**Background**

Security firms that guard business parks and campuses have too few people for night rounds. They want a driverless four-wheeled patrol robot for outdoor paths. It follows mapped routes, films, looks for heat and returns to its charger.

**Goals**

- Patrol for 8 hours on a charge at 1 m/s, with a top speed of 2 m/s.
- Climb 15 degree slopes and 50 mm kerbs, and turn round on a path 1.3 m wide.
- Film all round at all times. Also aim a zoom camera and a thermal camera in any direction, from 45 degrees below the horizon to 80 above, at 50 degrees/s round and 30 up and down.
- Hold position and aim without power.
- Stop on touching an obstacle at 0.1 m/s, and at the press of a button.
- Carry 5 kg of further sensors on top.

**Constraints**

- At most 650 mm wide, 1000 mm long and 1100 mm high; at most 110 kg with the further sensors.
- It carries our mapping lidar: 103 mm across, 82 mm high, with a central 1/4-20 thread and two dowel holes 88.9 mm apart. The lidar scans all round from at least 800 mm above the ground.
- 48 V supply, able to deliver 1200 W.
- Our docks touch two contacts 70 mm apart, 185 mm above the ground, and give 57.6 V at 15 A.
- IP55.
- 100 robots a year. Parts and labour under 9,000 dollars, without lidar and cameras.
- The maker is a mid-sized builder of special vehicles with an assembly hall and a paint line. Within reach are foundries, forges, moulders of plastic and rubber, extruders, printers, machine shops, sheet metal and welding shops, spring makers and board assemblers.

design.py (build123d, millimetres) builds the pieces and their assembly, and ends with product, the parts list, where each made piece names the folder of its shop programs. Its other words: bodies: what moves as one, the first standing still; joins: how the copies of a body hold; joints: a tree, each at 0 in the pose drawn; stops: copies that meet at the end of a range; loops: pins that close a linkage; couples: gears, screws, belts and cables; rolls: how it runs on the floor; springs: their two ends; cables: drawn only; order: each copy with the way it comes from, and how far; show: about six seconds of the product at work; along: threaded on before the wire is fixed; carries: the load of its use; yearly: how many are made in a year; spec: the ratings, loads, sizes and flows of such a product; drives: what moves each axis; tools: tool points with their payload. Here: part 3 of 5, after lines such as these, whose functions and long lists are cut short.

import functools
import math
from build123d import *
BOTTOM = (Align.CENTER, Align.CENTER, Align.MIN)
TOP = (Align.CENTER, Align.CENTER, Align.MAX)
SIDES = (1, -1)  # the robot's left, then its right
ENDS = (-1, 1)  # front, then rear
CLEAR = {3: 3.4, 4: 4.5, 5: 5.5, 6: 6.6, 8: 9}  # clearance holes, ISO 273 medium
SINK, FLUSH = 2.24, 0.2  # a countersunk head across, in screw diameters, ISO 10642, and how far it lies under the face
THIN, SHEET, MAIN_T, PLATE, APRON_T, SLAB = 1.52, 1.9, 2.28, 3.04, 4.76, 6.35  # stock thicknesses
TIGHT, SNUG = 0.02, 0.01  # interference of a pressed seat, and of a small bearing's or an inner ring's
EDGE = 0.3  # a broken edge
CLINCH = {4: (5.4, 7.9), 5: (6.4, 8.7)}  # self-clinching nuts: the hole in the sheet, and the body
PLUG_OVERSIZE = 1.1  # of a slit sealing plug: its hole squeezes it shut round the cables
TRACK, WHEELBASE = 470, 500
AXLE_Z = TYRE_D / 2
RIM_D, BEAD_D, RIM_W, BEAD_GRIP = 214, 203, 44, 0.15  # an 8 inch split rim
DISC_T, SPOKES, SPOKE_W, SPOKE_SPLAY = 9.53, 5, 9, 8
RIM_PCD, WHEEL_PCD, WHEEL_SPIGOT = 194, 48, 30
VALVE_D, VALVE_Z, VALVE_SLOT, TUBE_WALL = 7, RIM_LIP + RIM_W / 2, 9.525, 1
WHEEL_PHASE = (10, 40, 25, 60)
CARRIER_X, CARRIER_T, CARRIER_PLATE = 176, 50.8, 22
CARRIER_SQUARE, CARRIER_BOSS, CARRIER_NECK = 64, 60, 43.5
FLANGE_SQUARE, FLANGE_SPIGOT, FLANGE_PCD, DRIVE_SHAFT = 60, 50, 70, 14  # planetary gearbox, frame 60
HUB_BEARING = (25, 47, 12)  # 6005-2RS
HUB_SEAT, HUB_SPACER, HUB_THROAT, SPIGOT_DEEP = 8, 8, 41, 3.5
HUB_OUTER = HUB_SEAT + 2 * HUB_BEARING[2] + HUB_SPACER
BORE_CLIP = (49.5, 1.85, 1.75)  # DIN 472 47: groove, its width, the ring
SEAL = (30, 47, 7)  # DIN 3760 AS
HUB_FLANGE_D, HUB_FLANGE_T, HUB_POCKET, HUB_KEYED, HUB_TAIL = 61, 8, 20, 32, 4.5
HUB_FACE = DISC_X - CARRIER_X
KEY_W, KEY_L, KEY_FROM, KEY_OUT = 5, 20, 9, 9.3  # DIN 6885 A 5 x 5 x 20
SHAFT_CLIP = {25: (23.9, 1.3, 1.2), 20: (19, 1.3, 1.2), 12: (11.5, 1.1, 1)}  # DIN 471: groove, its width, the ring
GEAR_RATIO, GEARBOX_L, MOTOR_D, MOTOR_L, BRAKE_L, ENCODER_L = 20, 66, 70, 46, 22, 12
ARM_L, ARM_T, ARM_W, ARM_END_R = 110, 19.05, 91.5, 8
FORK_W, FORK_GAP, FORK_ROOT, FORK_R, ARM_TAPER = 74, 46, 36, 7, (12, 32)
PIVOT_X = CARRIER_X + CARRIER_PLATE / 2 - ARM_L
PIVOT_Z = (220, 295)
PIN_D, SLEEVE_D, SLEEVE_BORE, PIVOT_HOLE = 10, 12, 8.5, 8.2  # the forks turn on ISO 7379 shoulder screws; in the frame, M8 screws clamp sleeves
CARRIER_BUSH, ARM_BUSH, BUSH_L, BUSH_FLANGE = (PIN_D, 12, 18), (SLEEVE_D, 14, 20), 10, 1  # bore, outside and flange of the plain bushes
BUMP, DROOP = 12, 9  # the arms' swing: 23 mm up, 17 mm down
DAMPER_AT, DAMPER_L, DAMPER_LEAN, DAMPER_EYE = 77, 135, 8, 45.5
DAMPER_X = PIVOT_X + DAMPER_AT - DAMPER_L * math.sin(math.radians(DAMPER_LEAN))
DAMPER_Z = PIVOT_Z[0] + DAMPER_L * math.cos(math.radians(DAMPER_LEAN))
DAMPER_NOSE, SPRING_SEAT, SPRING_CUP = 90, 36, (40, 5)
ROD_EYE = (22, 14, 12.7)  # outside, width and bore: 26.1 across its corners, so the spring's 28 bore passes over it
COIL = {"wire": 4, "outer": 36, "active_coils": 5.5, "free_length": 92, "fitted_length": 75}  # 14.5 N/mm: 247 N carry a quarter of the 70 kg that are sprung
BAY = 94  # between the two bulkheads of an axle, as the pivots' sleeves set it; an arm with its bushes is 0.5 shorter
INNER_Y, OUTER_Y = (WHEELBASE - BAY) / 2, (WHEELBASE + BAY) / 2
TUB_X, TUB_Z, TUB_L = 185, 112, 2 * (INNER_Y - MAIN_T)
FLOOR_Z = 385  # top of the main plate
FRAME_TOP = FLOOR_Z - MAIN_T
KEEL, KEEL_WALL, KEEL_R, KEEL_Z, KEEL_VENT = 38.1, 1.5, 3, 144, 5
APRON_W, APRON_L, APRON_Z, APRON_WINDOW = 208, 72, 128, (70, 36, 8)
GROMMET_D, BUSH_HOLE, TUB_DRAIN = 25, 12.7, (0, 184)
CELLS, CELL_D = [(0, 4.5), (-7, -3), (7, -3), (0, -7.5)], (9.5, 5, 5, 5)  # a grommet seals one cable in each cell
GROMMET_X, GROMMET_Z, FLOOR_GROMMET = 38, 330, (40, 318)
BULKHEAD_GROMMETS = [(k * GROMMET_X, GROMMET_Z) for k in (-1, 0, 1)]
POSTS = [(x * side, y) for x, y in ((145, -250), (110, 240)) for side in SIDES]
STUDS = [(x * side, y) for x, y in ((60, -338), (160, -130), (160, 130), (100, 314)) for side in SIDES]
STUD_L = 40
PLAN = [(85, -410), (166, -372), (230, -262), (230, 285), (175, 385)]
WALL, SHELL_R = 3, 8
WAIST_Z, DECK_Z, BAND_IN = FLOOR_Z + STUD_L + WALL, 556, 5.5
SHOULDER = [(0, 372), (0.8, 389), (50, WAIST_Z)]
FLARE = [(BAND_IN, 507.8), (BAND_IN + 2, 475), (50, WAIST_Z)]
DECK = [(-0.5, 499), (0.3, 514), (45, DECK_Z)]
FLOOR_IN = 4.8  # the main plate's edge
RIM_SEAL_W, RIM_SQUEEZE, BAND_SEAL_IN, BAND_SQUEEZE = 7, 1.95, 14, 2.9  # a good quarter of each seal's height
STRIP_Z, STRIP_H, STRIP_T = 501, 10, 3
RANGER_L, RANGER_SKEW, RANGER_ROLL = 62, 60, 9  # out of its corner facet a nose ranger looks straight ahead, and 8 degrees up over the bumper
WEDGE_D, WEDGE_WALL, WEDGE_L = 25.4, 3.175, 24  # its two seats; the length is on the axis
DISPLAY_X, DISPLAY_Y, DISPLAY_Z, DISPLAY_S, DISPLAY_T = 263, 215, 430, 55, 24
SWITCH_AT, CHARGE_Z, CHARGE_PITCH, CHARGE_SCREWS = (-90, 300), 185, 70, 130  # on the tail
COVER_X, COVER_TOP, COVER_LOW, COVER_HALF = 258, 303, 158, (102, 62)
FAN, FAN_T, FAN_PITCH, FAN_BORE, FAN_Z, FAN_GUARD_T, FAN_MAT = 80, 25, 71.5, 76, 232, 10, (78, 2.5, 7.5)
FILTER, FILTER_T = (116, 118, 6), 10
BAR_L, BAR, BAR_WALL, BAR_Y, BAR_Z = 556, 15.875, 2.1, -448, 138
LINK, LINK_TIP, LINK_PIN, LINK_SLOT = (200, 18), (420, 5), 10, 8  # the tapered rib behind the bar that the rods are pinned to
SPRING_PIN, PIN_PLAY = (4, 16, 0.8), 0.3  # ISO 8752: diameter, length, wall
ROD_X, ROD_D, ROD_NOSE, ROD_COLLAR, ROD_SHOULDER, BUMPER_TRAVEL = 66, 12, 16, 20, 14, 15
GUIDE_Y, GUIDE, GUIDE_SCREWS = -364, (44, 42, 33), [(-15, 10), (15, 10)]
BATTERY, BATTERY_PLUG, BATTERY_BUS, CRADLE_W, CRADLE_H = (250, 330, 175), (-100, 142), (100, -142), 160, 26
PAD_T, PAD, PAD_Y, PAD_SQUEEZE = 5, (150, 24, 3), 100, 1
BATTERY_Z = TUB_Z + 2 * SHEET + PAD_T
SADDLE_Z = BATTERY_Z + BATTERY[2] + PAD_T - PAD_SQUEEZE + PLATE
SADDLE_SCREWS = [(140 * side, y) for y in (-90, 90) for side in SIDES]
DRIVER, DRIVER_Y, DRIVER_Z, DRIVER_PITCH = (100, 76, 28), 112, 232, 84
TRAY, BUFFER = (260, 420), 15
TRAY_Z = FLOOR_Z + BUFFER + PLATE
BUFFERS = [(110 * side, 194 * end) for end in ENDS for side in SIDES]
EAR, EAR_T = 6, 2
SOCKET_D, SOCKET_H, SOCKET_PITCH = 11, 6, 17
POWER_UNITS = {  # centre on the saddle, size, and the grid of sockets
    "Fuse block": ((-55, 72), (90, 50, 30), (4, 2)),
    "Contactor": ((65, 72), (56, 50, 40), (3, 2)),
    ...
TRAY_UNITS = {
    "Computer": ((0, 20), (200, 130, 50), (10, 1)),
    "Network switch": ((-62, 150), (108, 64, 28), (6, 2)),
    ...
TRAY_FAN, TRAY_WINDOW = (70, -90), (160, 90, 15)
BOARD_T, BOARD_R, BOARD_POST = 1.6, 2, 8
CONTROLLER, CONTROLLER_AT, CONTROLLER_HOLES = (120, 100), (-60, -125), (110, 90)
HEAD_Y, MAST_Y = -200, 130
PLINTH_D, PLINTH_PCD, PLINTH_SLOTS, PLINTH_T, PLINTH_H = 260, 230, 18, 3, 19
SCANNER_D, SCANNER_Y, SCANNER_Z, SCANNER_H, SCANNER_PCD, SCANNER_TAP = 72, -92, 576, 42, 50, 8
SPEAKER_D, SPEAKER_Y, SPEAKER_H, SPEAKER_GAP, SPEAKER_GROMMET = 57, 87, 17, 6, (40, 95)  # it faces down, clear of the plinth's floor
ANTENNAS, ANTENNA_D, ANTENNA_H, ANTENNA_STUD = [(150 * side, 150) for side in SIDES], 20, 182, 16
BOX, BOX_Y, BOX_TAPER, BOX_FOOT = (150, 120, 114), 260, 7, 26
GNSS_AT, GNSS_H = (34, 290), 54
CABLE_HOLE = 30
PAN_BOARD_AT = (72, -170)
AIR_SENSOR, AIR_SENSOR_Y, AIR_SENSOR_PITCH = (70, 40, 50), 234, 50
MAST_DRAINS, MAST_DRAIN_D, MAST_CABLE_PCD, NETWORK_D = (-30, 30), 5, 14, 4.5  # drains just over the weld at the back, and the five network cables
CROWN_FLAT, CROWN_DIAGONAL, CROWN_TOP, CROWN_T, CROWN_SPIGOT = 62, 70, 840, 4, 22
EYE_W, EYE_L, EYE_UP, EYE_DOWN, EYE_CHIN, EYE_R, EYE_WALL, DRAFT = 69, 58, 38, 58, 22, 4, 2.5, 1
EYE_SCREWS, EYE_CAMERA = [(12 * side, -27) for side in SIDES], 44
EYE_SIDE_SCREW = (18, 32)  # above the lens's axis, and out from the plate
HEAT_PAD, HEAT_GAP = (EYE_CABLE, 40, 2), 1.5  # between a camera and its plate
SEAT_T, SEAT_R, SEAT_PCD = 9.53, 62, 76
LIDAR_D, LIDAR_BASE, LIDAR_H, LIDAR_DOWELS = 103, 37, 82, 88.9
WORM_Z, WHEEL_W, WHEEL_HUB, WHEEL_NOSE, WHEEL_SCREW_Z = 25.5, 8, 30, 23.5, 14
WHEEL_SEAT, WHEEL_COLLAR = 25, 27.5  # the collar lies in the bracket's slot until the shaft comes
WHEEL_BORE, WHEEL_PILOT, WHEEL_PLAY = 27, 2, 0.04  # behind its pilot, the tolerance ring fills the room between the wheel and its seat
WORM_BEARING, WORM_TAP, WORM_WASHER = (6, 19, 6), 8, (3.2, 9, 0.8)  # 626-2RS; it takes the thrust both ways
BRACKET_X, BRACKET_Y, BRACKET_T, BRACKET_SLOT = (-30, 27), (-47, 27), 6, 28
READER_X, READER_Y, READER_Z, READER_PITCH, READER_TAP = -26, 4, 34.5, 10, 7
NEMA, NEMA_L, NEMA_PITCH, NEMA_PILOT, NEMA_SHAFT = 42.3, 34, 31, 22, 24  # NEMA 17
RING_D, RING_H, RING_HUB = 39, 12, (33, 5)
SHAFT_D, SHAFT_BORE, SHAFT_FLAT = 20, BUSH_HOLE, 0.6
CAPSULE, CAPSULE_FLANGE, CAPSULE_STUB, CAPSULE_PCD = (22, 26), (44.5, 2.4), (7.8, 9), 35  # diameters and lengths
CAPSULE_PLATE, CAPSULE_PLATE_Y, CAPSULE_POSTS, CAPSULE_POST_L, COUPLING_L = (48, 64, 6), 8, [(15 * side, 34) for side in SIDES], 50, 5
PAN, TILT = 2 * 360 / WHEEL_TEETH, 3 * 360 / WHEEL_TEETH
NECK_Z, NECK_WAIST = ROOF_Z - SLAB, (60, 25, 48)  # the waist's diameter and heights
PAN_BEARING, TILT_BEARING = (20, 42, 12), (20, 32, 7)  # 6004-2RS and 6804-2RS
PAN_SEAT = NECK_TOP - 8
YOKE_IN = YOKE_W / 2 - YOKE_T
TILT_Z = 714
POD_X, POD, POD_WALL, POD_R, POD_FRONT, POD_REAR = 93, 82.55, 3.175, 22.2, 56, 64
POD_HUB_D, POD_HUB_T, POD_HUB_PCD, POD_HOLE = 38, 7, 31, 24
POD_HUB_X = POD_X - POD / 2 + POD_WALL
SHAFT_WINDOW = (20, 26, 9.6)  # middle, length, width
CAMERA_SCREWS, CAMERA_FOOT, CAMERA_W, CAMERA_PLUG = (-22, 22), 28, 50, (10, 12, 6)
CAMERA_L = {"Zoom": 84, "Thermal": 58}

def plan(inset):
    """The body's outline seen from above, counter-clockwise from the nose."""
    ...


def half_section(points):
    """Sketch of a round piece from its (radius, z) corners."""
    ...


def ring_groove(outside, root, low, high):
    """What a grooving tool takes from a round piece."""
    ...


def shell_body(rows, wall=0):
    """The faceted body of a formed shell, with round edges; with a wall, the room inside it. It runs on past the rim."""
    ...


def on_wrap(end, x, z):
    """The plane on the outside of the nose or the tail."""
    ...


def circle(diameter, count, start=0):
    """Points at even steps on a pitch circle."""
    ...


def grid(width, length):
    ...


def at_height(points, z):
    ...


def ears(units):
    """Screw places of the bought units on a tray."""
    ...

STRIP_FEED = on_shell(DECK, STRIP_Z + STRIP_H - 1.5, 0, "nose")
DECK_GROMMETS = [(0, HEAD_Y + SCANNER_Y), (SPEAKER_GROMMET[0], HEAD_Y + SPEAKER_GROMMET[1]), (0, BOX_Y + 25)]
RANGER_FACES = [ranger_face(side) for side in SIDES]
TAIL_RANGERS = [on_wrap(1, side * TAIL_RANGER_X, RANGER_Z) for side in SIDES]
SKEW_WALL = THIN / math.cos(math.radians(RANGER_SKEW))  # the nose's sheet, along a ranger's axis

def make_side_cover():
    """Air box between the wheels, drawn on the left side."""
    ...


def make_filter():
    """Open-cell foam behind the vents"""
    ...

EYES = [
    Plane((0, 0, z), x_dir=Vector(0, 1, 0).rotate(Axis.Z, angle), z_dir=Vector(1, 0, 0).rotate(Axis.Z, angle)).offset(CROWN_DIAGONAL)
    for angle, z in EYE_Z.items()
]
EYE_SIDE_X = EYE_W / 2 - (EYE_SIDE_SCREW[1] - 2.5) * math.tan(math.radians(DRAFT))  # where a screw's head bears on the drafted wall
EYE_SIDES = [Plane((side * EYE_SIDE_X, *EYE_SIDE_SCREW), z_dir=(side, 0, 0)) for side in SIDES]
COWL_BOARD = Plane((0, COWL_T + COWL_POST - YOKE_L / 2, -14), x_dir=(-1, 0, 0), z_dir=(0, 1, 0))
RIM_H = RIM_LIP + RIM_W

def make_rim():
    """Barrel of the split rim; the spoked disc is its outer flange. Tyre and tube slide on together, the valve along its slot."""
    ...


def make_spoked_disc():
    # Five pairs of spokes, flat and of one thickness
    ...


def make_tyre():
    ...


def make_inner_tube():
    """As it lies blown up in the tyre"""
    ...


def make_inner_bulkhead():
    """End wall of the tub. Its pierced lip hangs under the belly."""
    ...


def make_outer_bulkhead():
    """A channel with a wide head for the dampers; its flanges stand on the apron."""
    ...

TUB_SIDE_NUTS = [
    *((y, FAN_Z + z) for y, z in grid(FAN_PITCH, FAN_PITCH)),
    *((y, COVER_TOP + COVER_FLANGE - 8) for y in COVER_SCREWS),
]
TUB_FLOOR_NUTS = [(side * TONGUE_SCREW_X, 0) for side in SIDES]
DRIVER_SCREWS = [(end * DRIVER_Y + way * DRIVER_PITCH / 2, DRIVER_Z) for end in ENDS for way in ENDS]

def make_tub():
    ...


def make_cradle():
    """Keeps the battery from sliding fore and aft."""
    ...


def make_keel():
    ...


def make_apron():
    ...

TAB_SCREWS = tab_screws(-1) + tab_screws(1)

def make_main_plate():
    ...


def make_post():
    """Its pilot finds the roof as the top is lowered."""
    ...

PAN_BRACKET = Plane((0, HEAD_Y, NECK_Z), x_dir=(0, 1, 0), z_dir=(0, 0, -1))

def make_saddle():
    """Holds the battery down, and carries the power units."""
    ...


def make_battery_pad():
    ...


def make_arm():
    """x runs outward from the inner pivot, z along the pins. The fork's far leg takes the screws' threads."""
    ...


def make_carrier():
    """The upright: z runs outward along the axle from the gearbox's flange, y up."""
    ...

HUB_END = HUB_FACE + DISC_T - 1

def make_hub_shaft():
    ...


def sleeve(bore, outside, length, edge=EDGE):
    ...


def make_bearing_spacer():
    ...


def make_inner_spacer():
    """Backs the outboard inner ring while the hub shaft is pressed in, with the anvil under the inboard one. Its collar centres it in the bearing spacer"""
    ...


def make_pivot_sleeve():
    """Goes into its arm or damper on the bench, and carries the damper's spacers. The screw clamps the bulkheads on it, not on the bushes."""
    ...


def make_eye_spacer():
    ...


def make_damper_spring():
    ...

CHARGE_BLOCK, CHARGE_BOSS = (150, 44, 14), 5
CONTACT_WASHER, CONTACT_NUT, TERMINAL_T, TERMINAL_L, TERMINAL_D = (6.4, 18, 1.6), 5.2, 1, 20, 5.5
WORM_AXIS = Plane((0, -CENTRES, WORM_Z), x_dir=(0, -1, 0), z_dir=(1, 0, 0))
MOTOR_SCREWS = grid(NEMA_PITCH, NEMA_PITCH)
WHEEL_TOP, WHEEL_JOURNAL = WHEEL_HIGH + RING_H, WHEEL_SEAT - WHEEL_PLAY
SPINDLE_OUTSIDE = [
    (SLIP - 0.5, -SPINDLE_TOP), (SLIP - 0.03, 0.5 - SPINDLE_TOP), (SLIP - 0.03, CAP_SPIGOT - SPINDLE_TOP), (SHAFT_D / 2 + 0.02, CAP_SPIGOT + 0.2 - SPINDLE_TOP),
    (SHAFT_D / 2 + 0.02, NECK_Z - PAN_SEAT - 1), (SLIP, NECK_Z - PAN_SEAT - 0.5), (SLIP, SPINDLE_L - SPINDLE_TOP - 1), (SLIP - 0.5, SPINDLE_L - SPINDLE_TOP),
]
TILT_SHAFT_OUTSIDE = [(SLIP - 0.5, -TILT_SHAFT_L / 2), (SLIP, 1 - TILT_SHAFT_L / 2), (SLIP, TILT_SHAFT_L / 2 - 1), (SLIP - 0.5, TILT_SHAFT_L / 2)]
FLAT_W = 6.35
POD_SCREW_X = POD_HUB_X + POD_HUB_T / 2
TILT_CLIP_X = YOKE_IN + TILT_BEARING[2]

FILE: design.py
TILT_GROOVES = [sorted((side * TILT_CLIP_X, side * (TILT_CLIP_X + SHAFT_CLIP[SHAFT_D][1]))) for side in SIDES]


def hollow_shaft(outside, flats):
    """A tube with flats for set screws; each flat is (angle, z)."""
    with BuildPart() as shaft:
        revolve(half_section([(SHAFT_BORE / 2, outside[0][1]), *outside, (SHAFT_BORE / 2, outside[-1][1])]))
        for angle, z in flats:
            with Locations(Rot(0, 0, angle) * Pos(SHAFT_D / 2 - SHAFT_FLAT, 0, z)):
                Box(2, SHAFT_D, FLAT_W, align=(Align.MIN, Align.CENTER, Align.CENTER), mode=Mode.SUBTRACT)
    return shaft.part


def make_pan_spindle():
    """The seat of the cap is knurled."""
    return hollow_shaft(SPINDLE_OUTSIDE, [(90, WHEEL_SCREW_Z)])


def make_tilt_shaft():
    """Its left circlip goes on first, and is the shoulder that it is pushed home to."""
    middle, length, width = SHAFT_WINDOW
    with BuildPart() as shaft:
        add(hollow_shaft(TILT_SHAFT_OUTSIDE, [(90, WHEEL_SCREW_Z - YOKE_IN), *((0, side * POD_SCREW_X) for side in SIDES)]))
        for ends in TILT_GROOVES:
            add(ring_groove(SHAFT_D, SHAFT_CLIP[SHAFT_D][0], *ends), mode=Mode.SUBTRACT)
        with BuildSketch(Plane((0, 0, middle), x_dir=(0, 0, 1), z_dir=(0, 1, 0))):
            SlotOverall(length, width)
        extrude(amount=SHAFT_D, mode=Mode.SUBTRACT)
    return shaft.part


POD_NOSE = POD_HUB_X - TILT_CLIP_X - SHAFT_CLIP[SHAFT_D][2]
POD_HUB_OUTSIDE = [
    (WHEEL_NOSE / 2 - 0.3, -POD_NOSE), (WHEEL_NOSE / 2, 0.3 - POD_NOSE), (WHEEL_NOSE / 2, 0), (POD_HUB_D / 2, 0),
    (POD_HUB_D / 2, POD_HUB_T - 0.5), (POD_HUB_D / 2 - 0.5, POD_HUB_T),
]


def make_pod_hub():
    with BuildPart() as hub:
        revolve(half_section([(SHAFT_D / 2, POD_HUB_T), (SHAFT_D / 2, 0.4 - POD_NOSE), (SHAFT_D / 2 + 0.4, -POD_NOSE), *POD_HUB_OUTSIDE]))
        with Locations(*circle(POD_HUB_PCD, 3, 180)):
            Hole(1.5, POD_HUB_T)
        with Locations(Plane((POD_HUB_D / 2, 0, POD_HUB_T / 2), z_dir=(1, 0, 0))):
            Hole(2, POD_HUB_D / 2 - SHAFT_D / 4)
    return hub.part


def make_slip_ring_plate():
    with BuildPart() as plate:
        with BuildSketch():
            with Locations((0, CAPSULE_PLATE_Y)):
                RectangleRounded(*CAPSULE_PLATE)
            for d, places in ((CAPSULE[0] + 0.4, [(0, 0)]), (3, circle(CAPSULE_PCD, 3, 90)), (CLEAR[4], CAPSULE_POSTS)):
                with Locations(*places):
                    Circle(d / 2, mode=Mode.SUBTRACT)
        extrude(amount=PLATE)
    return plate.part


# Bought parts, to their catalogue sizes


def stack(*steps, bore=0):
    """A round part of (diameter, from z, to z) steps."""
    with BuildPart() as part:
        for d, low, high in steps:
            with Locations((0, 0, low)):
                Cylinder(d / 2, high - low, align=BOTTOM)
        if bore:
            Hole(bore / 2)
    return part.part


def screw(kind, d, length, shoulder=0):
    """A screw; its origin is the middle of the face that bears on the work, and its shank points to -z."""
    key = {3: 2.5, 4: 3, 5: 4, 6: 5, 6.35: 4.76, 8: 6}.get(d)
    shank = [(0, -length), (0.38 * d, -length), (d / 2, 0.12 * d - length), (d / 2, 0)]
    with BuildPart() as part:
        if kind == "cap":
            r, top = {3: 5.5, 4: 7, 5: 8.5, 6: 10, 6.35: 9.5, 8: 13}[d] / 2, d
            revolve(half_section([*shank, (r, 0), (r, 0.9 * d), (r - 0.1 * d, top), (0, top)]))
        elif kind == "shoulder":
            key, top = 5, 7
            revolve(
                half_section([*shank[:3], (d / 2, -shoulder), (PIN_D / 2 - 0.02, -shoulder), (PIN_D / 2 - 0.02, 0), (8, 0), (8, top - 0.6), (7.4, top), (0, top)])
            )
        elif kind == "countersunk":
            key, top = {3: 2, 4: 2.5, 5: 3, 6: 4}[d], 0
            revolve(half_section([*shank[:3], (d / 2, d * (1 - SINK) / 2), (d * SINK / 2, 0), (0, 0)]))
        elif kind == "set":
            key, top = d / 2, 0
            revolve(half_section([*shank, (0, 0)]))
        else:
            r, top = (5.25, 3.3) if d == 6 else (0.95 * d, 0.55 * d if kind == "button" else 0.8 * d)
            key = {3: 2, 4: 2.5, 5: 3, 6: 4}.get(d)
            with BuildSketch(Plane.XZ):
                with BuildLine():
                    Polyline((0.4 * d, top), (0, top), *shank, (r, 0), (r, 0.1 * d if key else 0.45 * d))
                    RadiusArc((r, 0.1 * d if key else 0.45 * d), (0.4 * d, top), -d)
                make_face()
            revolve()
        with BuildSketch(Plane.XY.offset(top)):
            if key:
                RegularPolygon(key / 2, 6, major_radius=False)
            else:
                Rectangle(0.75 * d, 0.2 * d)
                Rectangle(0.2 * d, 0.75 * d)
        extrude(amount=-0.4 * d, mode=Mode.SUBTRACT)
    return part.part


def make_nut(d, flats, height):
    with BuildPart() as nut:
        with BuildSketch():
            RegularPolygon(flats / 2, 6, major_radius=False)
            Circle(d / 2, mode=Mode.SUBTRACT)
        extrude(amount=height)
    return nut.part


def make_weld_nut():
    with BuildPart() as nut:
        Box(14, 14, 6.5, align=BOTTOM)
        chamfer(nut.edges().filter_by(Axis.Z), 1)
        Hole(4)
    return nut.part


def make_dowel(d, length):
    with BuildPart() as dowel:
        Cylinder(d / 2, length, align=BOTTOM)
        chamfer(dowel.edges().filter_by(GeomType.CIRCLE), 0.4)
    return dowel.part


def make_spring_pin():
    d, length, wall = SPRING_PIN
    with BuildPart() as pin:
        Cylinder(d / 2, length)
        chamfer(pin.edges().filter_by(GeomType.CIRCLE), wall / 2)
        Hole(d / 2 - wall)
        Box(0.5, d, length, align=(Align.CENTER, Align.MAX, Align.CENTER), mode=Mode.SUBTRACT)
    return pin.part


def make_clinch_nut(d):
    shank, body = CLINCH[d]
    return stack((shank, -0.9, 0), (body, 0, 2), bore=d)


def make_ring_terminal():
    with BuildPart() as terminal:
        with BuildSketch():
            Circle(6)
            Rectangle(TERMINAL_D - 1, TERMINAL_L - 2, align=(Align.CENTER, Align.MAX))
            Circle(3.2, mode=Mode.SUBTRACT)
        extrude(amount=TERMINAL_T)
        with Locations(Plane.XZ.offset(TERMINAL_L)):
            with Locations((0, TERMINAL_D / 2)):
                Cylinder(TERMINAL_D / 2, TERMINAL_L / 2, align=TOP)
    return terminal.part


def make_standoff(d, flats, length, stud):
    with BuildPart() as standoff:
        with BuildSketch():
            RegularPolygon(flats / 2, 6, major_radius=False)
        extrude(amount=length)
        Cylinder(d / 2, stud, align=TOP)
        with Locations((0, 0, length)):
            Hole(d / 2, 2 * d)
    return standoff.part


RACE = {HUB_BEARING: 32, PAN_BEARING: 27, TILT_BEARING: 23.8, WORM_BEARING: 10.2}  # where the two rings meet


def make_inner_ring(bearing):
    with BuildPart() as ring:
        add(sleeve(bearing[0], RACE[bearing], bearing[2], 0))
        chamfer(ring.edges().filter_by(GeomType.CIRCLE).group_by(SortBy.RADIUS)[0], EDGE)
    return ring.part


def make_outer_ring(bearing):
    return sleeve(RACE[bearing] + 0.1, bearing[1], bearing[2])


def make_circlip(groove, thickness, width):
    """DIN 471 on a shaft (width above 0) or DIN 472 in a bore, as it sits in its groove."""
    with BuildPart() as clip:
        with BuildSketch():
            Circle(groove / 2 + max(width, 0))
            Circle(groove / 2 + min(width, 0), mode=Mode.SUBTRACT)
            Rectangle(groove / 6, groove, align=(Align.CENTER, Align.MAX), mode=Mode.SUBTRACT)
        extrude(amount=thickness)
    return clip.part


def make_seal():
    shaft, bore, width = SEAL[0] / 2, SEAL[1] / 2 + 0.04, SEAL[2]
    with BuildPart() as seal:
        revolve(
            half_section(
                [(shaft, 0), (bore, 0), (bore, width), (bore - 2, width), (bore - 2, 2), (shaft + 3, 2), (shaft + 3, width - 1), (shaft, width - 2), (shaft + 1, 2)]
            )
        )
    return seal.part


def make_bush(bore, outside, flange):
    return stack((outside + 0.06, BUSH_FLANGE - BUSH_L, 0), (flange, 0, BUSH_FLANGE), bore=bore + 0.04)


def make_tolerance_ring():
    """A split ring of corrugated strip, drawn as the room that it fills."""
    width = WHEEL_W - WHEEL_PILOT
    with BuildPart() as ring:
        add(sleeve(WHEEL_JOURNAL - 2 * TIGHT, WHEEL_BORE + 2 * TIGHT, width - 0.2, 0))
        Box(1, WHEEL_BORE, width, align=(Align.CENTER, Align.MAX, Align.MIN), mode=Mode.SUBTRACT)
    return ring.part


def make_grommet(panel):
    """Each cell has a skin of its own, which one cable pierces."""
    neck = GROMMET_D / 2
    with BuildPart() as grommet:
        revolve(half_section([(0, 2.5), (neck + 2, 2.5), (neck + 3, 0), (neck, 0), (neck, -panel), (neck + 1, -panel), (neck - 0.5, -panel - 4), (0, -panel - 4)]))
        for at, d in zip(CELLS, CELL_D):
            with Locations((*at, 2)):
                Cylinder(d / 2, panel + 6, align=TOP, mode=Mode.SUBTRACT)
    return grommet.part


def make_drain_valve():
    """Its lips are shut until water stands on them."""
    with BuildPart() as valve:
        add(stack((BUSH_HOLE + 0.8, 0, SHEET), (18, -2, 0), (9, -10, -2)))
        with Locations((0, 0, SHEET)):
            Hole(3, SHEET + 9)
    return valve.part


def make_mast_bush():
    """It is slit to each hole, so that the cables go in with their plugs on. Its collar stands above the mast's drains."""
    with BuildPart() as bush:
        add(stack((CABLE_HOLE + 6, 0, 10), (CABLE_HOLE * PLUG_OVERSIZE, -6, 0)))
        with Locations((0, 0), *circle(MAST_CABLE_PCD, 4, 45)):
            Hole(NETWORK_D / 2)
    return bush.part


def make_slip_ring():
    (d, length), (flange, t) = CAPSULE, CAPSULE_FLANGE
    with BuildPart() as stator:
        add(stack((flange, -t, 0), (d, 0, length)))
        add(stack((CAPSULE_STUB[0] + 0.1, -t, 0), (d - 6, 0, length - 4)), mode=Mode.SUBTRACT)
        with Locations(*circle(CAPSULE_PCD, 3, 90)):
            Hole(CLEAR[3] / 2)
    return stator.part


def make_slip_ring_rotor():
    d, length = CAPSULE_STUB
    return stack((d, -CAPSULE_FLANGE[1] - length, 0.1), (CAPSULE[0] - 6.1, 0.1, CAPSULE[1] - 4.1))


def make_rim_seal():
    """A sponge profile along the main plate's edge; the shoulder presses on its slope."""
    with BuildPart() as seal:
        with BuildSketch(Plane.XY.offset(FLOOR_Z)):
            Polygon(*plan(FLOOR_IN), align=None)
            Polygon(*plan(FLOOR_IN + RIM_SEAL_W), align=None, mode=Mode.SUBTRACT)
        extrude(amount=STUD_L)
        add(shell_body(tuple(SHOULDER), WALL - RIM_SQUEEZE), mode=Mode.INTERSECT)
    return seal.part


def make_band_seal():
    """A sponge profile in the crease of the deck; the flare's rim presses into it."""
    with BuildPart() as seal:
        add(shell_body(tuple(DECK), WALL))
        split(bisect_by=Plane.XY.offset(FLARE[0][1] - BAND_SQUEEZE))
        with BuildSketch():
            Polygon(*plan(BAND_SEAL_IN), align=None)
        extrude(amount=DECK_Z, mode=Mode.SUBTRACT)
        with Locations(STRIP_FEED):
            Hole(1.5, 2 * BAND_SEAL_IN)  # pierced for the light strip's lead
    return seal.part


def make_buffer():
    with BuildPart() as buffer:
        add(stack((BUFFER, 0, BUFFER), (4, -10, 0)))
        with Locations((0, 0, BUFFER)):
            Hole(2, 6)
    return buffer.part


MOTOR_END = -GEARBOX_L - MOTOR_L
BRAKE_END = MOTOR_END - BRAKE_L
MOTOR_SOCKETS = [(0, 28 + SOCKET_H, MOTOR_END - 12), (0, 23 + SOCKET_H, BRAKE_END - ENCODER_L / 2)]  # power and brake, then encoder


def make_gearbox_case():
    with BuildPart() as case:
        with BuildSketch():
            RectangleRounded(FLANGE_SQUARE, FLANGE_SQUARE, 4)
            with Locations(*circle(FLANGE_PCD, 4, 45)):
                Circle(2.5, mode=Mode.SUBTRACT)
        extrude(amount=-10)
        add(stack((FLANGE_SPIGOT - 0.04, 0, 3), (FLANGE_SQUARE - 2, -GEARBOX_L, -10)))
        add(stack((DRIVE_SHAFT + 3.1, -14, 3), (48, 8 - GEARBOX_L, -14), (12.1, -GEARBOX_L, 8 - GEARBOX_L)), mode=Mode.SUBTRACT)
    return case.part


def make_gearbox_output():
    """Planet carrier with its keyed shaft; the planets aren't drawn."""
    with BuildPart() as output:
        add(stack((DRIVE_SHAFT - 0.02, 3, 33), (DRIVE_SHAFT + 3, -14.2, 3), (47, 8.2 - GEARBOX_L, -14.2)))
        with Locations((0, 0, 8 - GEARBOX_L)):
            Hole(6.5, 16)
        with BuildSketch(Plane.YZ):
            with Locations((0, KEY_FROM + KEY_L / 2)):
                SlotOverall(KEY_L, KEY_W - 0.02, rotation=90)
        extrude(amount=KEY_OUT - 0.3)
    return output.part


def make_motor_stator():
    with BuildPart() as stator:
        add(stack((MOTOR_D, MOTOR_END, -GEARBOX_L)))
        chamfer(stator.edges().filter_by(GeomType.CIRCLE), 2)
        add(stack((12.1, MOTOR_END, -GEARBOX_L), (39, MOTOR_END + 8, -GEARBOX_L - 8)), mode=Mode.SUBTRACT)
    return stator.part


def make_motor_rotor():
    """Shaft with the sun pinion, the magnets, the brake disc and the encoder disc."""
    return stack(
        (12, BRAKE_END - 6, 22 - GEARBOX_L), (38, MOTOR_END + 8.2, -GEARBOX_L - 8.2), (46, MOTOR_END - 5, MOTOR_END - 1), (34, BRAKE_END - 6, BRAKE_END - 5),
    )


def motor_tail(d, low, high, room, socket):
    with BuildPart() as tail:
        add(stack((d, low, high)))
        add(stack(*room), mode=Mode.SUBTRACT)
        with Locations(Plane(socket, z_dir=(0, 1, 0))):
            Cylinder(SOCKET_D / 2, SOCKET_H + 2, align=TOP)
    return tail.part


def make_motor_brake():
    return motor_tail(56, BRAKE_END, MOTOR_END, [(47, MOTOR_END - 5.3, MOTOR_END), (12.4, BRAKE_END, MOTOR_END)], MOTOR_SOCKETS[0])


def make_motor_encoder():
    return motor_tail(46, BRAKE_END - ENCODER_L, BRAKE_END, [(38, BRAKE_END - 8, BRAKE_END)], MOTOR_SOCKETS[1])


def damper_length(swing):
    a = math.radians(swing)
    return math.hypot(PIVOT_X + DAMPER_AT * math.cos(a) - DAMPER_X, PIVOT_Z[0] + DAMPER_AT * math.sin(a) - DAMPER_Z)


DAMPER_IN, DAMPER_OUT = DAMPER_L - damper_length(BUMP), damper_length(-DROOP) - DAMPER_L
SPRING_FOOT = SPRING_SEAT + COIL["fitted_length"]


def damper_end(steps, eye_z, rings, bore):
    """rings: the diameters and widths of the eye."""
    with BuildPart() as end:
        add(stack(*steps))
        with Locations(Plane.YZ.shift_origin((0, 0, eye_z))):
            for d, width in rings:
                Cylinder(d / 2, width)
            Hole(bore / 2)
    return end.part


def make_damper_body():
    """z runs from the upper eye to the lower one."""
    steps = [(16, 0, 14), (26, 14, DAMPER_NOSE), (SPRING_CUP[0], SPRING_SEAT - 6, SPRING_SEAT)]
    with BuildPart() as body:
        add(damper_end(steps, 0, [(22, 22), (17, DAMPER_EYE)], SLEEVE_D + 0.04))
        add(stack((20, 40, DAMPER_NOSE - 6), (8.1, 40, DAMPER_NOSE)), mode=Mode.SUBTRACT)
    return body.part


def make_damper_rod():
    """Its piston ends the droop, its buffer the bump."""
    piston, collar = DAMPER_NOSE - 6 - DAMPER_OUT, SPRING_FOOT + SPRING_CUP[1]
    steps = [(19.9, piston - 8, piston), (8, piston, collar), (26, DAMPER_NOSE + DAMPER_IN, SPRING_FOOT), (22, collar, collar + 3), (12, collar, DAMPER_L)]
    return damper_end(steps, DAMPER_L, [ROD_EYE[:2]], ROD_EYE[2])

def make_spring_cup():
    """With the spring held short, it slides onto the rod from the side. The recess that the spring then keeps it in is left out"""
    d, height = SPRING_CUP
    with BuildPart() as cup:
        Cylinder(d / 2, height, align=BOTTOM)
        with BuildSketch():
            SlotCenterPoint((0, d / 2), (0, 0), 8.1)
        extrude(amount=height, mode=Mode.SUBTRACT)
    return cup.part


def make_eye_reducer():
    _, width, bore = ROD_EYE
    return stack((bore + TIGHT, 0.2 - width / 2, 0), (16, 0, (DAMPER_EYE - width) / 2), bore=PIN_D + 0.04)


def make_valve():
    return stack((VALVE_D, -22, TUBE_WALL))


def make_hub_plug():
    return stack((WHEEL_SPIGOT - 4, 0, 2), (HUB_POCKET + 0.1, -8, 0))


def make_bar_plug():
    with BuildPart() as plug:
        Box(BAR, BAR, 4, align=BOTTOM)
        fillet(plug.edges().filter_by(Axis.Z) + plug.edges().group_by(Axis.Z)[-1], 2.5)
        with BuildSketch():
            RectangleRounded(BAR - 2 * BAR_WALL + 0.1, BAR - 2 * BAR_WALL + 0.1, 1)
        extrude(amount=-10)
    return plug.part


def sockets(columns, rows):
    return [((i - (columns - 1) / 2) * SOCKET_PITCH, (j - (rows - 1) / 2) * (SOCKET_PITCH + 3)) for j in range(rows) for i in range(columns)]


def make_unit(name):
    """A cased electronic unit with two screw ears, cooling ribs and round sockets on top."""
    _, (width, length, height), plugs = {**POWER_UNITS, **TRAY_UNITS}[name]
    with BuildPart() as unit:
        with BuildSketch():
            RectangleRounded(width, length, 4)
        extrude(amount=height)
        chamfer(unit.edges().group_by(Axis.Z)[-1], 1.5)
        with BuildSketch():
            RectangleRounded(width + 4 * EAR, min(length - 8, 40), 3)
            with GridLocations(width + 2 * EAR, 0, 2, 1):
                Circle(CLEAR[4] / 2, mode=Mode.SUBTRACT)
        extrude(amount=EAR_T)
        if length > 70:
            with Locations((0, 0, height)):
                with GridLocations(8, length / 2 + 14, int(width / 8) - 1, 2):
                    Box(4, length / 2 - 12, 10, mode=Mode.SUBTRACT)
        with Locations(*at_height(sockets(*plugs), height)):
            Cylinder(SOCKET_D / 2, SOCKET_H, align=BOTTOM)
    return unit.part


def make_driver():
    """Its back, at z = 0, lies on the tub's wall; y is up."""
    length, height, depth = DRIVER
    with BuildPart() as driver:
        Box(length, height, depth, align=BOTTOM)
        chamfer(driver.edges().group_by(Axis.Z)[-1], 2)
        with GridLocations(DRIVER_PITCH, 0, 2, 1):
            Hole(2, 8)
        with Locations(Plane((0, height / 2, depth / 2), x_dir=(1, 0, 0), z_dir=(0, 1, 0))):
            with Locations(*sockets(6, 1)):
                Cylinder(SOCKET_D / 2, SOCKET_H, align=BOTTOM)
    return driver.part


def make_battery():
    with BuildPart() as battery:
        Box(*BATTERY, align=BOTTOM)
        fillet(battery.edges().filter_by(Axis.Z), 8)
        with Locations((*BATTERY_PLUG, BATTERY[2])):
            Box(36, 20, 14, align=BOTTOM)
        with Locations((*BATTERY_BUS, BATTERY[2])):
            Cylinder(SOCKET_D / 2, SOCKET_H, align=BOTTOM)
        with Locations((0, 0, BATTERY[2])):  # two handles, sunk in the lid
            with GridLocations(140, 0, 2, 1):
                Box(70, 110, 30, align=TOP, mode=Mode.SUBTRACT)
                Box(16, 110, 8, align=TOP)
    return battery.part


def make_fan_frame():
    with BuildPart() as frame:
        with BuildSketch():
            RectangleRounded(FAN, FAN, 4)
            Circle(FAN_BORE / 2, mode=Mode.SUBTRACT)
            with Locations(*grid(FAN_PITCH, FAN_PITCH)):
                Circle(4.3 / 2, mode=Mode.SUBTRACT)
        extrude(amount=FAN_T)
        with BuildSketch():
            Circle(17.5)
            for angle in (0, 90):
                Rectangle(FAN - 2, 4, rotation=angle)
        extrude(amount=3)
        Cylinder(4, 15, align=BOTTOM)
    return frame.part


def make_fan_rotor():
    with BuildPart() as rotor:
        with Locations((0, 0, 13.5)):
            with PolarLocations(26, 7):
                Box(20, 22, 1.2, rotation=(45, 0, 0))
        add(stack((35, 3.5, FAN_T - 1)))
        Hole(4.05, 15.1)
    return rotor.part


def make_fan_guard():
    with BuildPart() as guard:
        with BuildSketch():
            RectangleRounded(FAN, FAN, 4)
            with Locations(*grid(FAN_PITCH, FAN_PITCH)):
                Circle(4.3 / 2, mode=Mode.SUBTRACT)
            with GridLocations(6, 33, 11, 2):
                Rectangle(4.5, 30, mode=Mode.SUBTRACT)
        extrude(amount=FAN_GUARD_T)
        add(stack(FAN_MAT), mode=Mode.SUBTRACT)
    return guard.part


def make_stepper():
    with BuildPart() as motor:
        Box(NEMA, NEMA, NEMA_L, align=TOP)
        chamfer(motor.edges().filter_by(Axis.Z), 4.5)
        Cylinder(NEMA_PILOT / 2 - 0.02, 2, align=BOTTOM)
        add(stack((5.1, -8, 2), (22.4, 6 - NEMA_L, -8)), mode=Mode.SUBTRACT)
        with Locations(*MOTOR_SCREWS):
            Hole(1.5, 4.5)
        with Locations((0, NEMA / 2 + 2, 6 - NEMA_L)):
            Box(14, 4, 8)  # socket
    return motor.part


def make_stepper_rotor():
    with BuildPart() as rotor:
        add(stack((4.99, -8.1, NEMA_SHAFT), (22, 6.1 - NEMA_L, -8.1)))
        with Locations((0, 2, NEMA_SHAFT)):
            Box(5, 1, 15, align=(Align.CENTER, Align.MIN, Align.MAX), mode=Mode.SUBTRACT)
    return rotor.part


def make_encoder_ring():
    hub, length = RING_HUB
    with BuildPart() as ring:
        add(stack((hub, 0, length), (RING_D, length, RING_H), bore=WHEEL_SEAT))
        with Locations(Plane((0, hub / 2, length / 2), z_dir=(0, 1, 0))):
            Hole(1.5, 5)
    return ring.part


def make_encoder_reader():
    with BuildPart() as reader:
        Box(10, 22, 7, align=BOTTOM)
        with GridLocations(0, READER_PITCH, 1, 2):
            Hole(CLEAR[3] / 2)
    return reader.part


def pod_camera(length, lens):
    """Camera block; it looks toward -y and stands on the bezel's lower rail. Its socket is at the back, under the pod's lid."""
    with BuildPart() as camera:
        with Locations((0, 0, -CAMERA_FOOT - 0.5)):
            Box(CAMERA_W, length, 2 * CAMERA_FOOT - 2, align=BOTTOM)
        chamfer(camera.edges().filter_by(Axis.Y), 4)
        with Locations((0, length / 2)):
            Box(*CAMERA_PLUG, align=(Align.CENTER, Align.MIN, Align.CENTER))
        with Locations(Plane.XZ.offset(length / 2)):
            Cylinder(lens / 2, POD_FRONT - 2 - length / 2, align=BOTTOM)
        with Locations(*[(0, y, -CAMERA_FOOT - 0.5) for y in CAMERA_SCREWS]):
            Hole(1.5, 6)
    return camera.part


def make_zoom_camera():
    return pod_camera(CAMERA_L["Zoom"], 46)


def make_thermal_camera():
    return pod_camera(CAMERA_L["Thermal"], 38)


EYE_LUG_X = EYE_SIDE_X - EYE_WALL - 0.15


def make_ring_camera():
    with BuildPart() as camera:
        add(stack((EYE_CAMERA, HEAT_GAP, EYE_L - 3), (18, EYE_L - 3, EYE_L + 3)))
        with Locations(Plane.YZ.shift_origin((0, *EYE_SIDE_SCREW))):
            Cylinder(4, 2 * EYE_LUG_X)
        with Locations(*[side.offset(EYE_LUG_X - EYE_SIDE_X) for side in EYE_SIDES]):
            Hole(1.5, 7)
    return camera.part


def make_lamp_ring():
    with BuildPart() as ring:
        add(sleeve(26, EYE_CAMERA - 2, 3))
        with Locations(*at_height(circle(34, 8), 3)):
            Sphere(3, arc_size1=0, align=BOTTOM)
    return ring.part


def make_lidar_base():
    with BuildPart() as base:
        Cylinder(LIDAR_D / 2, LIDAR_BASE, align=BOTTOM)
        Hole(6.35 / 2, 9)
        with GridLocations(0, LIDAR_DOWELS, 1, 2):
            Hole(2.03, 6)
    return base.part


def make_lidar_window():
    return stack((LIDAR_D - 1, LIDAR_BASE, LIDAR_H))


def make_scanner():
    with BuildPart() as scanner:
        add(stack((SCANNER_D - 2, 0, SCANNER_H - 20), (SCANNER_D - 6, 0, SCANNER_H - 18), (SCANNER_D, SCANNER_H - 18, SCANNER_H)))
        fillet(scanner.edges().group_by(Axis.Z)[-1], 4)
        with Locations(*circle(SCANNER_PCD, 3, -90)):
            Hole(1.5, SCANNER_TAP)
    return scanner.part


def make_speaker():
    with BuildPart() as speaker:
        revolve(
            half_section([(0, -SPEAKER_H), (14.5, -SPEAKER_H), (14.5, -9), (22.5, -9), (25, -2), (SPEAKER_D / 2, -2), (SPEAKER_D / 2, 0), (25, 0), (7, -6), (0, -4)])
        )
    return speaker.part


def block(width, length, height, radius):
    with BuildPart() as part:
        with BuildSketch():
            RectangleRounded(width, length, radius)
        extrude(amount=height)
    return part.part


def make_air_sensor():
    with BuildPart() as sensor:
        add(block(*AIR_SENSOR, 4))
        with GridLocations(AIR_SENSOR_PITCH, 0, 2, 1):
            Hole(2, 8)
    return sensor.part


def make_light_strip():
    with BuildPart() as strip:
        add(shell_body(tuple(DECK), -STRIP_T))
        add(shell_body(tuple(DECK)), mode=Mode.SUBTRACT)
        with Locations((0, PLAN[2][1] + 6, STRIP_Z)):
            Box(2 * TRACK, WHEELBASE, STRIP_H, align=(Align.CENTER, Align.MAX, Align.MIN), mode=Mode.INTERSECT)
    return strip.part


def domed(radius, *steps):
    with BuildPart() as part:
        add(stack(*steps))
        fillet(part.edges().filter_by(GeomType.CIRCLE).group_by(Axis.Z)[-1].sort_by(SortBy.RADIUS)[-1], radius)
    return part.part


def make_antenna_base():
    collars = [(ANTENNA_D + 2, 0, 4), (ANTENNA_D - 2, 4, 8), (ANTENNA_D, 8, 18), (ANTENNA_D - 2, 18, 21), (ANTENNA_D, 21, 48)]
    return stack(*collars, (16, -ANTENNA_STUD, 0), (16.9, 48, 60))


def make_antenna_rod():
    with BuildPart() as rod:
        add(domed(3, (ANTENNA_D, 48, ANTENNA_H)))
        add(stack((17, 48, ANTENNA_H - 3)), mode=Mode.SUBTRACT)
    return rod.part


def make_stop_body():
    with BuildPart() as body:
        add(stack((20, 0, 5), (16, -10, 0), (15, -30, -10)))
        add(stack((13.2, 0, 5), (14.2, -5, 0)), mode=Mode.SUBTRACT)
    return body.part


def make_stop_head():
    return domed(6, (14, -1, 0), (13, 0, 9), (28, 9, 19))


def make_isolator():
    with BuildPart() as switch:
        with Locations((0, 0, -THIN)):
            Box(42, 42, 30, align=TOP)
        add(stack((22, -THIN, 10)))
        add(stack((10.1, 0, 10), (14.1, -3.1, 0)), mode=Mode.SUBTRACT)
    return switch.part


def make_isolator_key():
    with BuildPart() as key:
        add(stack((14, -3, -0.05), (10, -3, 14)))
        with Locations((0, 0, 12)):
            Box(19, 5, 14, align=BOTTOM)
    return key.part


# Places

CORNERS = {f"{a} {b}": (side, end) for a, end in zip(("front", "rear"), ENDS) for b, side in zip(("left", "right"), SIDES)}
HERE, OVER, ABOUT = Location(), Rot(180, 0, 0), Rot(0, 0, 180)
BOTH = [HERE, ABOUT]  # a piece, and its copy turned end for end


def on(frames, points=((0, 0),), z=0, turn=HERE):
    """The places of a pattern of points on each frame."""
    return [(f if isinstance(f, Location) else Location(f)) * Pos(x, y, z) * turn for f in frames for x, y in points]


def pivots(*places):
    """At each corner, frames on the pins at these (x, z): x points outward, z along the pin and away from the tub."""
    return [Location(Plane((side * x, end * WHEELBASE / 2, z), x_dir=(side, 0, 0), z_dir=(0, end, 0))) for side, end in CORNERS.values() for x, z in places]


def both_faces(frames, half):
    return [f * turn * Pos(0, 0, half) for f in frames for turn in (HERE, OVER)]


AXLES = [Location(Plane((side * CARRIER_X, end * WHEELBASE / 2, AXLE_Z), x_dir=(0, side, 0), z_dir=(side, 0, 0))) for side, end in CORNERS.values()]
HUBS = [axle * Rot(0, 0, phase) for axle, phase in zip(AXLES, WHEEL_PHASE)]
HUB_RACES = [axle * Pos(0, 0, z) for axle in AXLES for z in (HUB_SEAT, HUB_OUTER - HUB_BEARING[2])]
RIMS = on(HUBS, z=HUB_FACE - RIM_H)
ARM_PIVOTS = pivots(*[(PIVOT_X, z) for z in PIVOT_Z])
KNUCKLES = pivots(*[(PIVOT_X + ARM_L, z) for z in PIVOT_Z])
DAMPER_TOPS, DAMPER_FEET = pivots((DAMPER_X, DAMPER_Z)), pivots((PIVOT_X + DAMPER_AT, PIVOT_Z[0]))
DAMPERS = [Location(Plane(top.position, x_dir=(0, 1, 0), z_dir=foot.position - top.position)) for top, foot in zip(DAMPER_TOPS, DAMPER_FEET)]
FRAME_PINS = ARM_PIVOTS + DAMPER_TOPS
WALLS = [turn * Location(Plane.YZ.offset(TUB_X)) for turn in BOTH]  # outside of the tub: x along the robot, y up
DRIVERS = [Location(Plane((side * (TUB_X - SHEET), end * DRIVER_Y, DRIVER_Z), x_dir=(0, -side, 0), z_dir=(-side, 0, 0))) for side, end in CORNERS.values()]
FANS = [WALLS[0] * Pos(0, FAN_Z, 0), WALLS[1] * Pos(0, FAN_Z, FAN_T) * OVER, Pos(*TRAY_FAN, TRAY_Z + FAN_T) * OVER]  # the left one blows in, the right one out, the tray's up
BULKHEAD_ENTRIES = on([turn * Location(Plane.XZ.offset(MAIN_T - INNER_Y)) for turn in BOTH], BULKHEAD_GROMMETS)  # rear, then front
FLOOR_ENTRIES = on(BOTH, [FLOOR_GROMMET], FLOOR_Z)
DECK_ENTRIES = on([HERE], DECK_GROMMETS, DECK_Z)
NOSE_RANGERS = [Location(face) * Rot(0, -RANGER_SKEW, 0) for face in RANGER_FACES]
WEDGES = [place * turn for place in NOSE_RANGERS for turn in (HERE, Pos(0, 0, -SKEW_WALL) * Rot(0, 180, 0))]
RANGERS = on(NOSE_RANGERS, z=WEDGE_L) + on(TAIL_RANGERS)
GUIDES = [Pos(side * ROD_X, GUIDE_Y, APRON_Z) for side in SIDES]
RODS = [Location(Plane((side * ROD_X, BAR_Y, BAR_Z), x_dir=(1, 0, 0), z_dir=(0, 1, 0))) for side in SIDES]
BUMPER = Pos(0, BAR_Y - BAR / 2, BAR_Z)
BUMPER_PINS = [Pos(side * ROD_X, BAR_Y + LINK_PIN, BAR_Z) for side in SIDES]
CHARGER = on_wrap(1, 0, CHARGE_Z)
CONTACTS = [(side * CHARGE_PITCH / 2, 0) for side in SIDES]
TERMINALS = on([CHARGER], CONTACTS, -CHARGE_BOSS - CONTACT_WASHER[2] - CONTACT_NUT, OVER)
ISOLATOR = on_wrap(1, *SWITCH_AT)
CONTROLLER_PLACE = Pos(*CONTROLLER_AT, TRAY_Z + BOARD_POST)
HOOD = Pos(0, HEAD_Y, 0)
SCANNER = Pos(0, HEAD_Y + SCANNER_Y, SCANNER_Z)
SPEAKER = Pos(0, HEAD_Y + SPEAKER_Y, DECK_Z + PLINTH_T + SPEAKER_GAP) * OVER
GNSS = Pos(*GNSS_AT, DECK_Z + BOX[2])
TOWER = Pos(0, MAST_Y, 0)
SEAT = TOWER * Pos(0, 0, CROWN_TOP)
LIDAR = SEAT * Pos(0, 0, SEAT_T)
RING = [TOWER * Location(eye.offset(SHEET)) for eye in EYES]
HEAD = Pos(0, HEAD_Y, TILT_Z) * Rot(0, 0, PAN)
PODS = HEAD * Rot(-TILT, 0, 0)
POD_PLACES = [PODS * Pos(side * POD_X, 0, 0) for side in SIDES]
POD_FLANKS = [pod * turn * Location(Plane.YZ.offset(CAMERA_W / 2)) for pod, turn in zip(POD_PLACES, BOTH)]
POD_HUBS = [PODS * turn * Location(Plane.YZ.offset(POD_HUB_X)) for turn in (HERE, Rot(0, 180, 0))]
WORM_DRIVES = [Location(PAN_BRACKET), HEAD * Location(Plane.YZ.offset(-YOKE_IN))]
WORM_WHEELS = [WORM_DRIVES[0], WORM_DRIVES[1] * Rot(0, 0, -TILT)]
WORMS = [drive * Location(WORM_AXIS) for drive in WORM_DRIVES]
STEPPERS = on(WORMS, z=BRACKET_X[1], turn=OVER)
SLIP_RING = WORM_DRIVES[0] * Pos(0, 0, CAPSULE_POST_L)
PAN_RACES = [HOOD * Pos(0, 0, z) for z in (NECK_Z, PAN_SEAT - PAN_BEARING[2])]
TILT_RACES = [HEAD * Location(Plane.YZ.offset(x)) for x in (-YOKE_IN - TILT_BEARING[2], YOKE_IN)]
AXIS_BOARDS = [Pos(*PAN_BOARD_AT, NECK_Z - BOARD_POST) * OVER, HEAD * Location(COWL_BOARD)]
DISPLAY = Location(Plane((DISPLAY_X + 1, DISPLAY_Y - DISPLAY_T / 2 + 6, DISPLAY_Z), x_dir=(1, 0, 0), z_dir=(0, -1, 0)))


def unit_place(name):
    return Pos(*POWER_UNITS[name][0], SADDLE_Z) if name in POWER_UNITS else Pos(*TRAY_UNITS[name][0], TRAY_Z)


def put(piece, places):
    return [place * piece for place in places]


if __name__ == "__main__":
    assembly = Compound(children=[
        HERE * make_tub(),  # Tub-1
        Pos(0, 0, TUB_Z + SHEET) * make_cradle(),  # Cradle-1
        *put(make_inner_bulkhead(), on(BOTH[::-1], [(0, INNER_Y)])),  # Inner bulkhead
        *put(make_outer_bulkhead(), on(BOTH[::-1], [(0, OUTER_Y)])),  # Outer bulkhead
        *put(make_keel(), on(BOTH[::-1], [(0, WHEELBASE / 2)], KEEL_Z)),  # Keel
        *put(make_apron(), on(BOTH[::-1], [(0, OUTER_Y + PLATE)], APRON_Z - APRON_T)),  # Apron
        Pos(0, 0, FRAME_TOP) * make_main_plate(),  # Main plate-1
        *put(make_clinch_nut(4), on(WALLS, TUB_SIDE_NUTS, -SHEET, OVER) + on([HERE], TUB_FLOOR_NUTS, TUB_Z + SHEET)),  # Tub nut
        *put(make_clinch_nut(5), on([HERE], TAB_SCREWS, FLOOR_Z) + on([HERE], STUDS, FRAME_TOP, OVER)),  # Main plate nut
        *put(make_clinch_nut(4), on([HERE], BUFFERS, FRAME_TOP, OVER)),  # Buffer nut
        *put(make_grommet(MAIN_T), BULKHEAD_ENTRIES),  # Grommet
        Pos(*TUB_DRAIN, TUB_Z) * make_drain_valve(),  # Drain valve-1
        HERE * make_rim_seal(),  # Rim seal-1
        *put(make_grommet(MAIN_T), FLOOR_ENTRIES),  # Floor grommet
        *put(make_post(), on([HERE], POSTS, FLOOR_Z)),  # Post
        *put(screw("cap", 6, 16), on([HERE], POSTS, FRAME_TOP, OVER)),  # Post screw
        *put(make_standoff(5, 8, STUD_L, 8), on([HERE], STUDS, FLOOR_Z)),  # Shell standoff
        *put(make_arm(), ARM_PIVOTS),  # Arm
        *put(make_bush(*ARM_BUSH), both_faces(ARM_PIVOTS, ARM_W / 2)),  # Arm bush
        *put(make_bush(*CARRIER_BUSH), both_faces(KNUCKLES, CARRIER_NECK / 2)),  # Carrier bush
        *put(make_pivot_sleeve(), FRAME_PINS),  # Pivot sleeve
        *put(screw("cap", 8, 110), on(FRAME_PINS, z=BAY / 2 + PLATE)),  # Frame pin
        *put(make_weld_nut(), on(FRAME_PINS, z=-BAY / 2 - MAIN_T, turn=OVER)),  # Pin nut
        *put(screw("shoulder", 8, 73, 60), on(KNUCKLES + DAMPER_FEET, z=FORK_W / 2)),  # Fork pin
        *put(make_damper_body(), DAMPERS),  # Damper body
        *put(make_damper_rod(), DAMPERS),  # Damper rod
        *put(make_damper_spring(), on(DAMPERS, z=SPRING_SEAT)),  # Damper spring
        *put(make_spring_cup(), on(DAMPERS, z=SPRING_FOOT)),  # Spring cup
        *put(make_eye_reducer(), both_faces(DAMPER_FEET, ROD_EYE[1] / 2)),  # Eye reducer
        *put(make_eye_spacer(), both_faces(DAMPER_TOPS, DAMPER_EYE / 2 + 0.1)),  # Eye spacer
        *put(make_carrier(), AXLES),  # Carrier
        *put(make_outer_ring(HUB_BEARING), HUB_RACES),  # Hub bearing outer
        *put(make_inner_ring(HUB_BEARING), HUB_RACES),  # Hub bearing inner
        *put(make_bearing_spacer(), on(AXLES, z=HUB_SEAT + HUB_BEARING[2])),  # Bearing spacer
        *put(make_inner_spacer(), on(HUBS, z=HUB_SEAT + HUB_BEARING[2])),  # Inner spacer
        *put(make_circlip(BORE_CLIP[0], BORE_CLIP[2], -4.4), on(AXLES, z=HUB_OUTER)),  # Bore circlip
        *put(make_seal(), on(AXLES, z=CARRIER_T - 0.4, turn=OVER)),  # Hub seal
        *put(make_hub_shaft(), HUBS),  # Hub shaft
        *put(make_circlip(SHAFT_CLIP[25][0], SHAFT_CLIP[25][2], 3), on(HUBS, z=HUB_SEAT, turn=OVER)),  # Hub circlip
        *put(make_gearbox_case(), AXLES),  # Gearbox case
        *put(make_gearbox_output(), HUBS),  # Gearbox output
        *put(make_motor_stator(), AXLES),  # Motor stator
        *put(make_motor_rotor(), AXLES),  # Motor rotor
        *put(make_motor_brake(), AXLES),  # Motor brake
        *put(make_motor_encoder(), AXLES),  # Motor encoder
        *put(screw("cap", 5, 30), on(AXLES, circle(FLANGE_PCD, 4, 45), CARRIER_PLATE)),  # Gearbox screw
        *put(make_rim(), RIMS),  # Rim
        *put(make_valve(), on([rim * Location(Plane((-BEAD_D / 2, 0, VALVE_Z), z_dir=(-1, 0, 0))) for rim in RIMS])),  # Valve
        *put(make_tyre(), on(HUBS, z=HUB_FACE - RIM_W / 2)),  # Tyre
        *put(make_inner_tube(), on(RIMS, z=VALVE_Z)),  # Inner tube
        *put(make_spoked_disc(), on(HUBS, z=HUB_FACE)),  # Spoked disc
        *put(screw("button", 4, 18), on(HUBS, circle(RIM_PCD, SPOKES), HUB_FACE + DISC_T)),  # Rim screw
        *put(screw("button", 6, 16), on(HUBS, circle(WHEEL_PCD, SPOKES, 36), HUB_FACE + DISC_T)),  # Wheel screw
        *put(make_hub_plug(), on(HUBS, z=HUB_END)),  # Hub plug
        *put(make_driver(), DRIVERS),  # Motor driver
        *put(screw("button", 4, 8), on(WALLS, DRIVER_SCREWS)),  # Driver screw
        *put(make_fan_frame(), FANS),  # Fan frame
        *put(make_fan_rotor(), FANS),  # Fan rotor
        *put(make_fan_guard(), on(WALLS, [(0, FAN_Z)], FAN_T)),  # Fan guard
        *put(stack(FAN_MAT), on(WALLS, [(0, FAN_Z)], FAN_T)),  # Fan mat
        *put(screw("cap", 4, 40), on(WALLS, TUB_SIDE_NUTS[:4], FAN_T + FAN_GUARD_T)),  # Fan screw
        *put(make_side_cover(), BOTH),  # Side cover
        *put(make_filter(), on(WALLS, [(0, FAN_Z - 4)], COVER_X - TUB_X - THIN - FILTER_T)),  # Filter
        *put(screw("button", 4, 8), on(WALLS, TUB_SIDE_NUTS[4:], THIN) + on([HERE], TUB_FLOOR_NUTS, TUB_Z - THIN, OVER)),  # Cover screw
        *put(make_battery_pad(), [Pos(0, end * PAD_Y, z) for z in (BATTERY_Z - PAD_T, SADDLE_Z - PLATE - PAD_T) for end in ENDS]),  # Battery pad
        Pos(0, 0, BATTERY_Z) * make_battery(),  # Battery-1
        HERE * make_saddle(),  # Saddle-1
        *put(make_clinch_nut(4), on([HERE], SADDLE_SCREWS, TUB_Z + SHEET + PLATE) + on([HERE], ears(POWER_UNITS), SADDLE_Z - PLATE, OVER)),  # Saddle nut
        *put(screw("button", 4, 8), on([HERE], SADDLE_SCREWS, TUB_Z, OVER)),  # Saddle screw
        unit_place("Fuse block") * make_unit("Fuse block"),  # Fuse block-1
        unit_place("Contactor") * make_unit("Contactor"),  # Contactor-1
        unit_place("Safety relay") * make_unit("Safety relay"),  # Safety relay-1
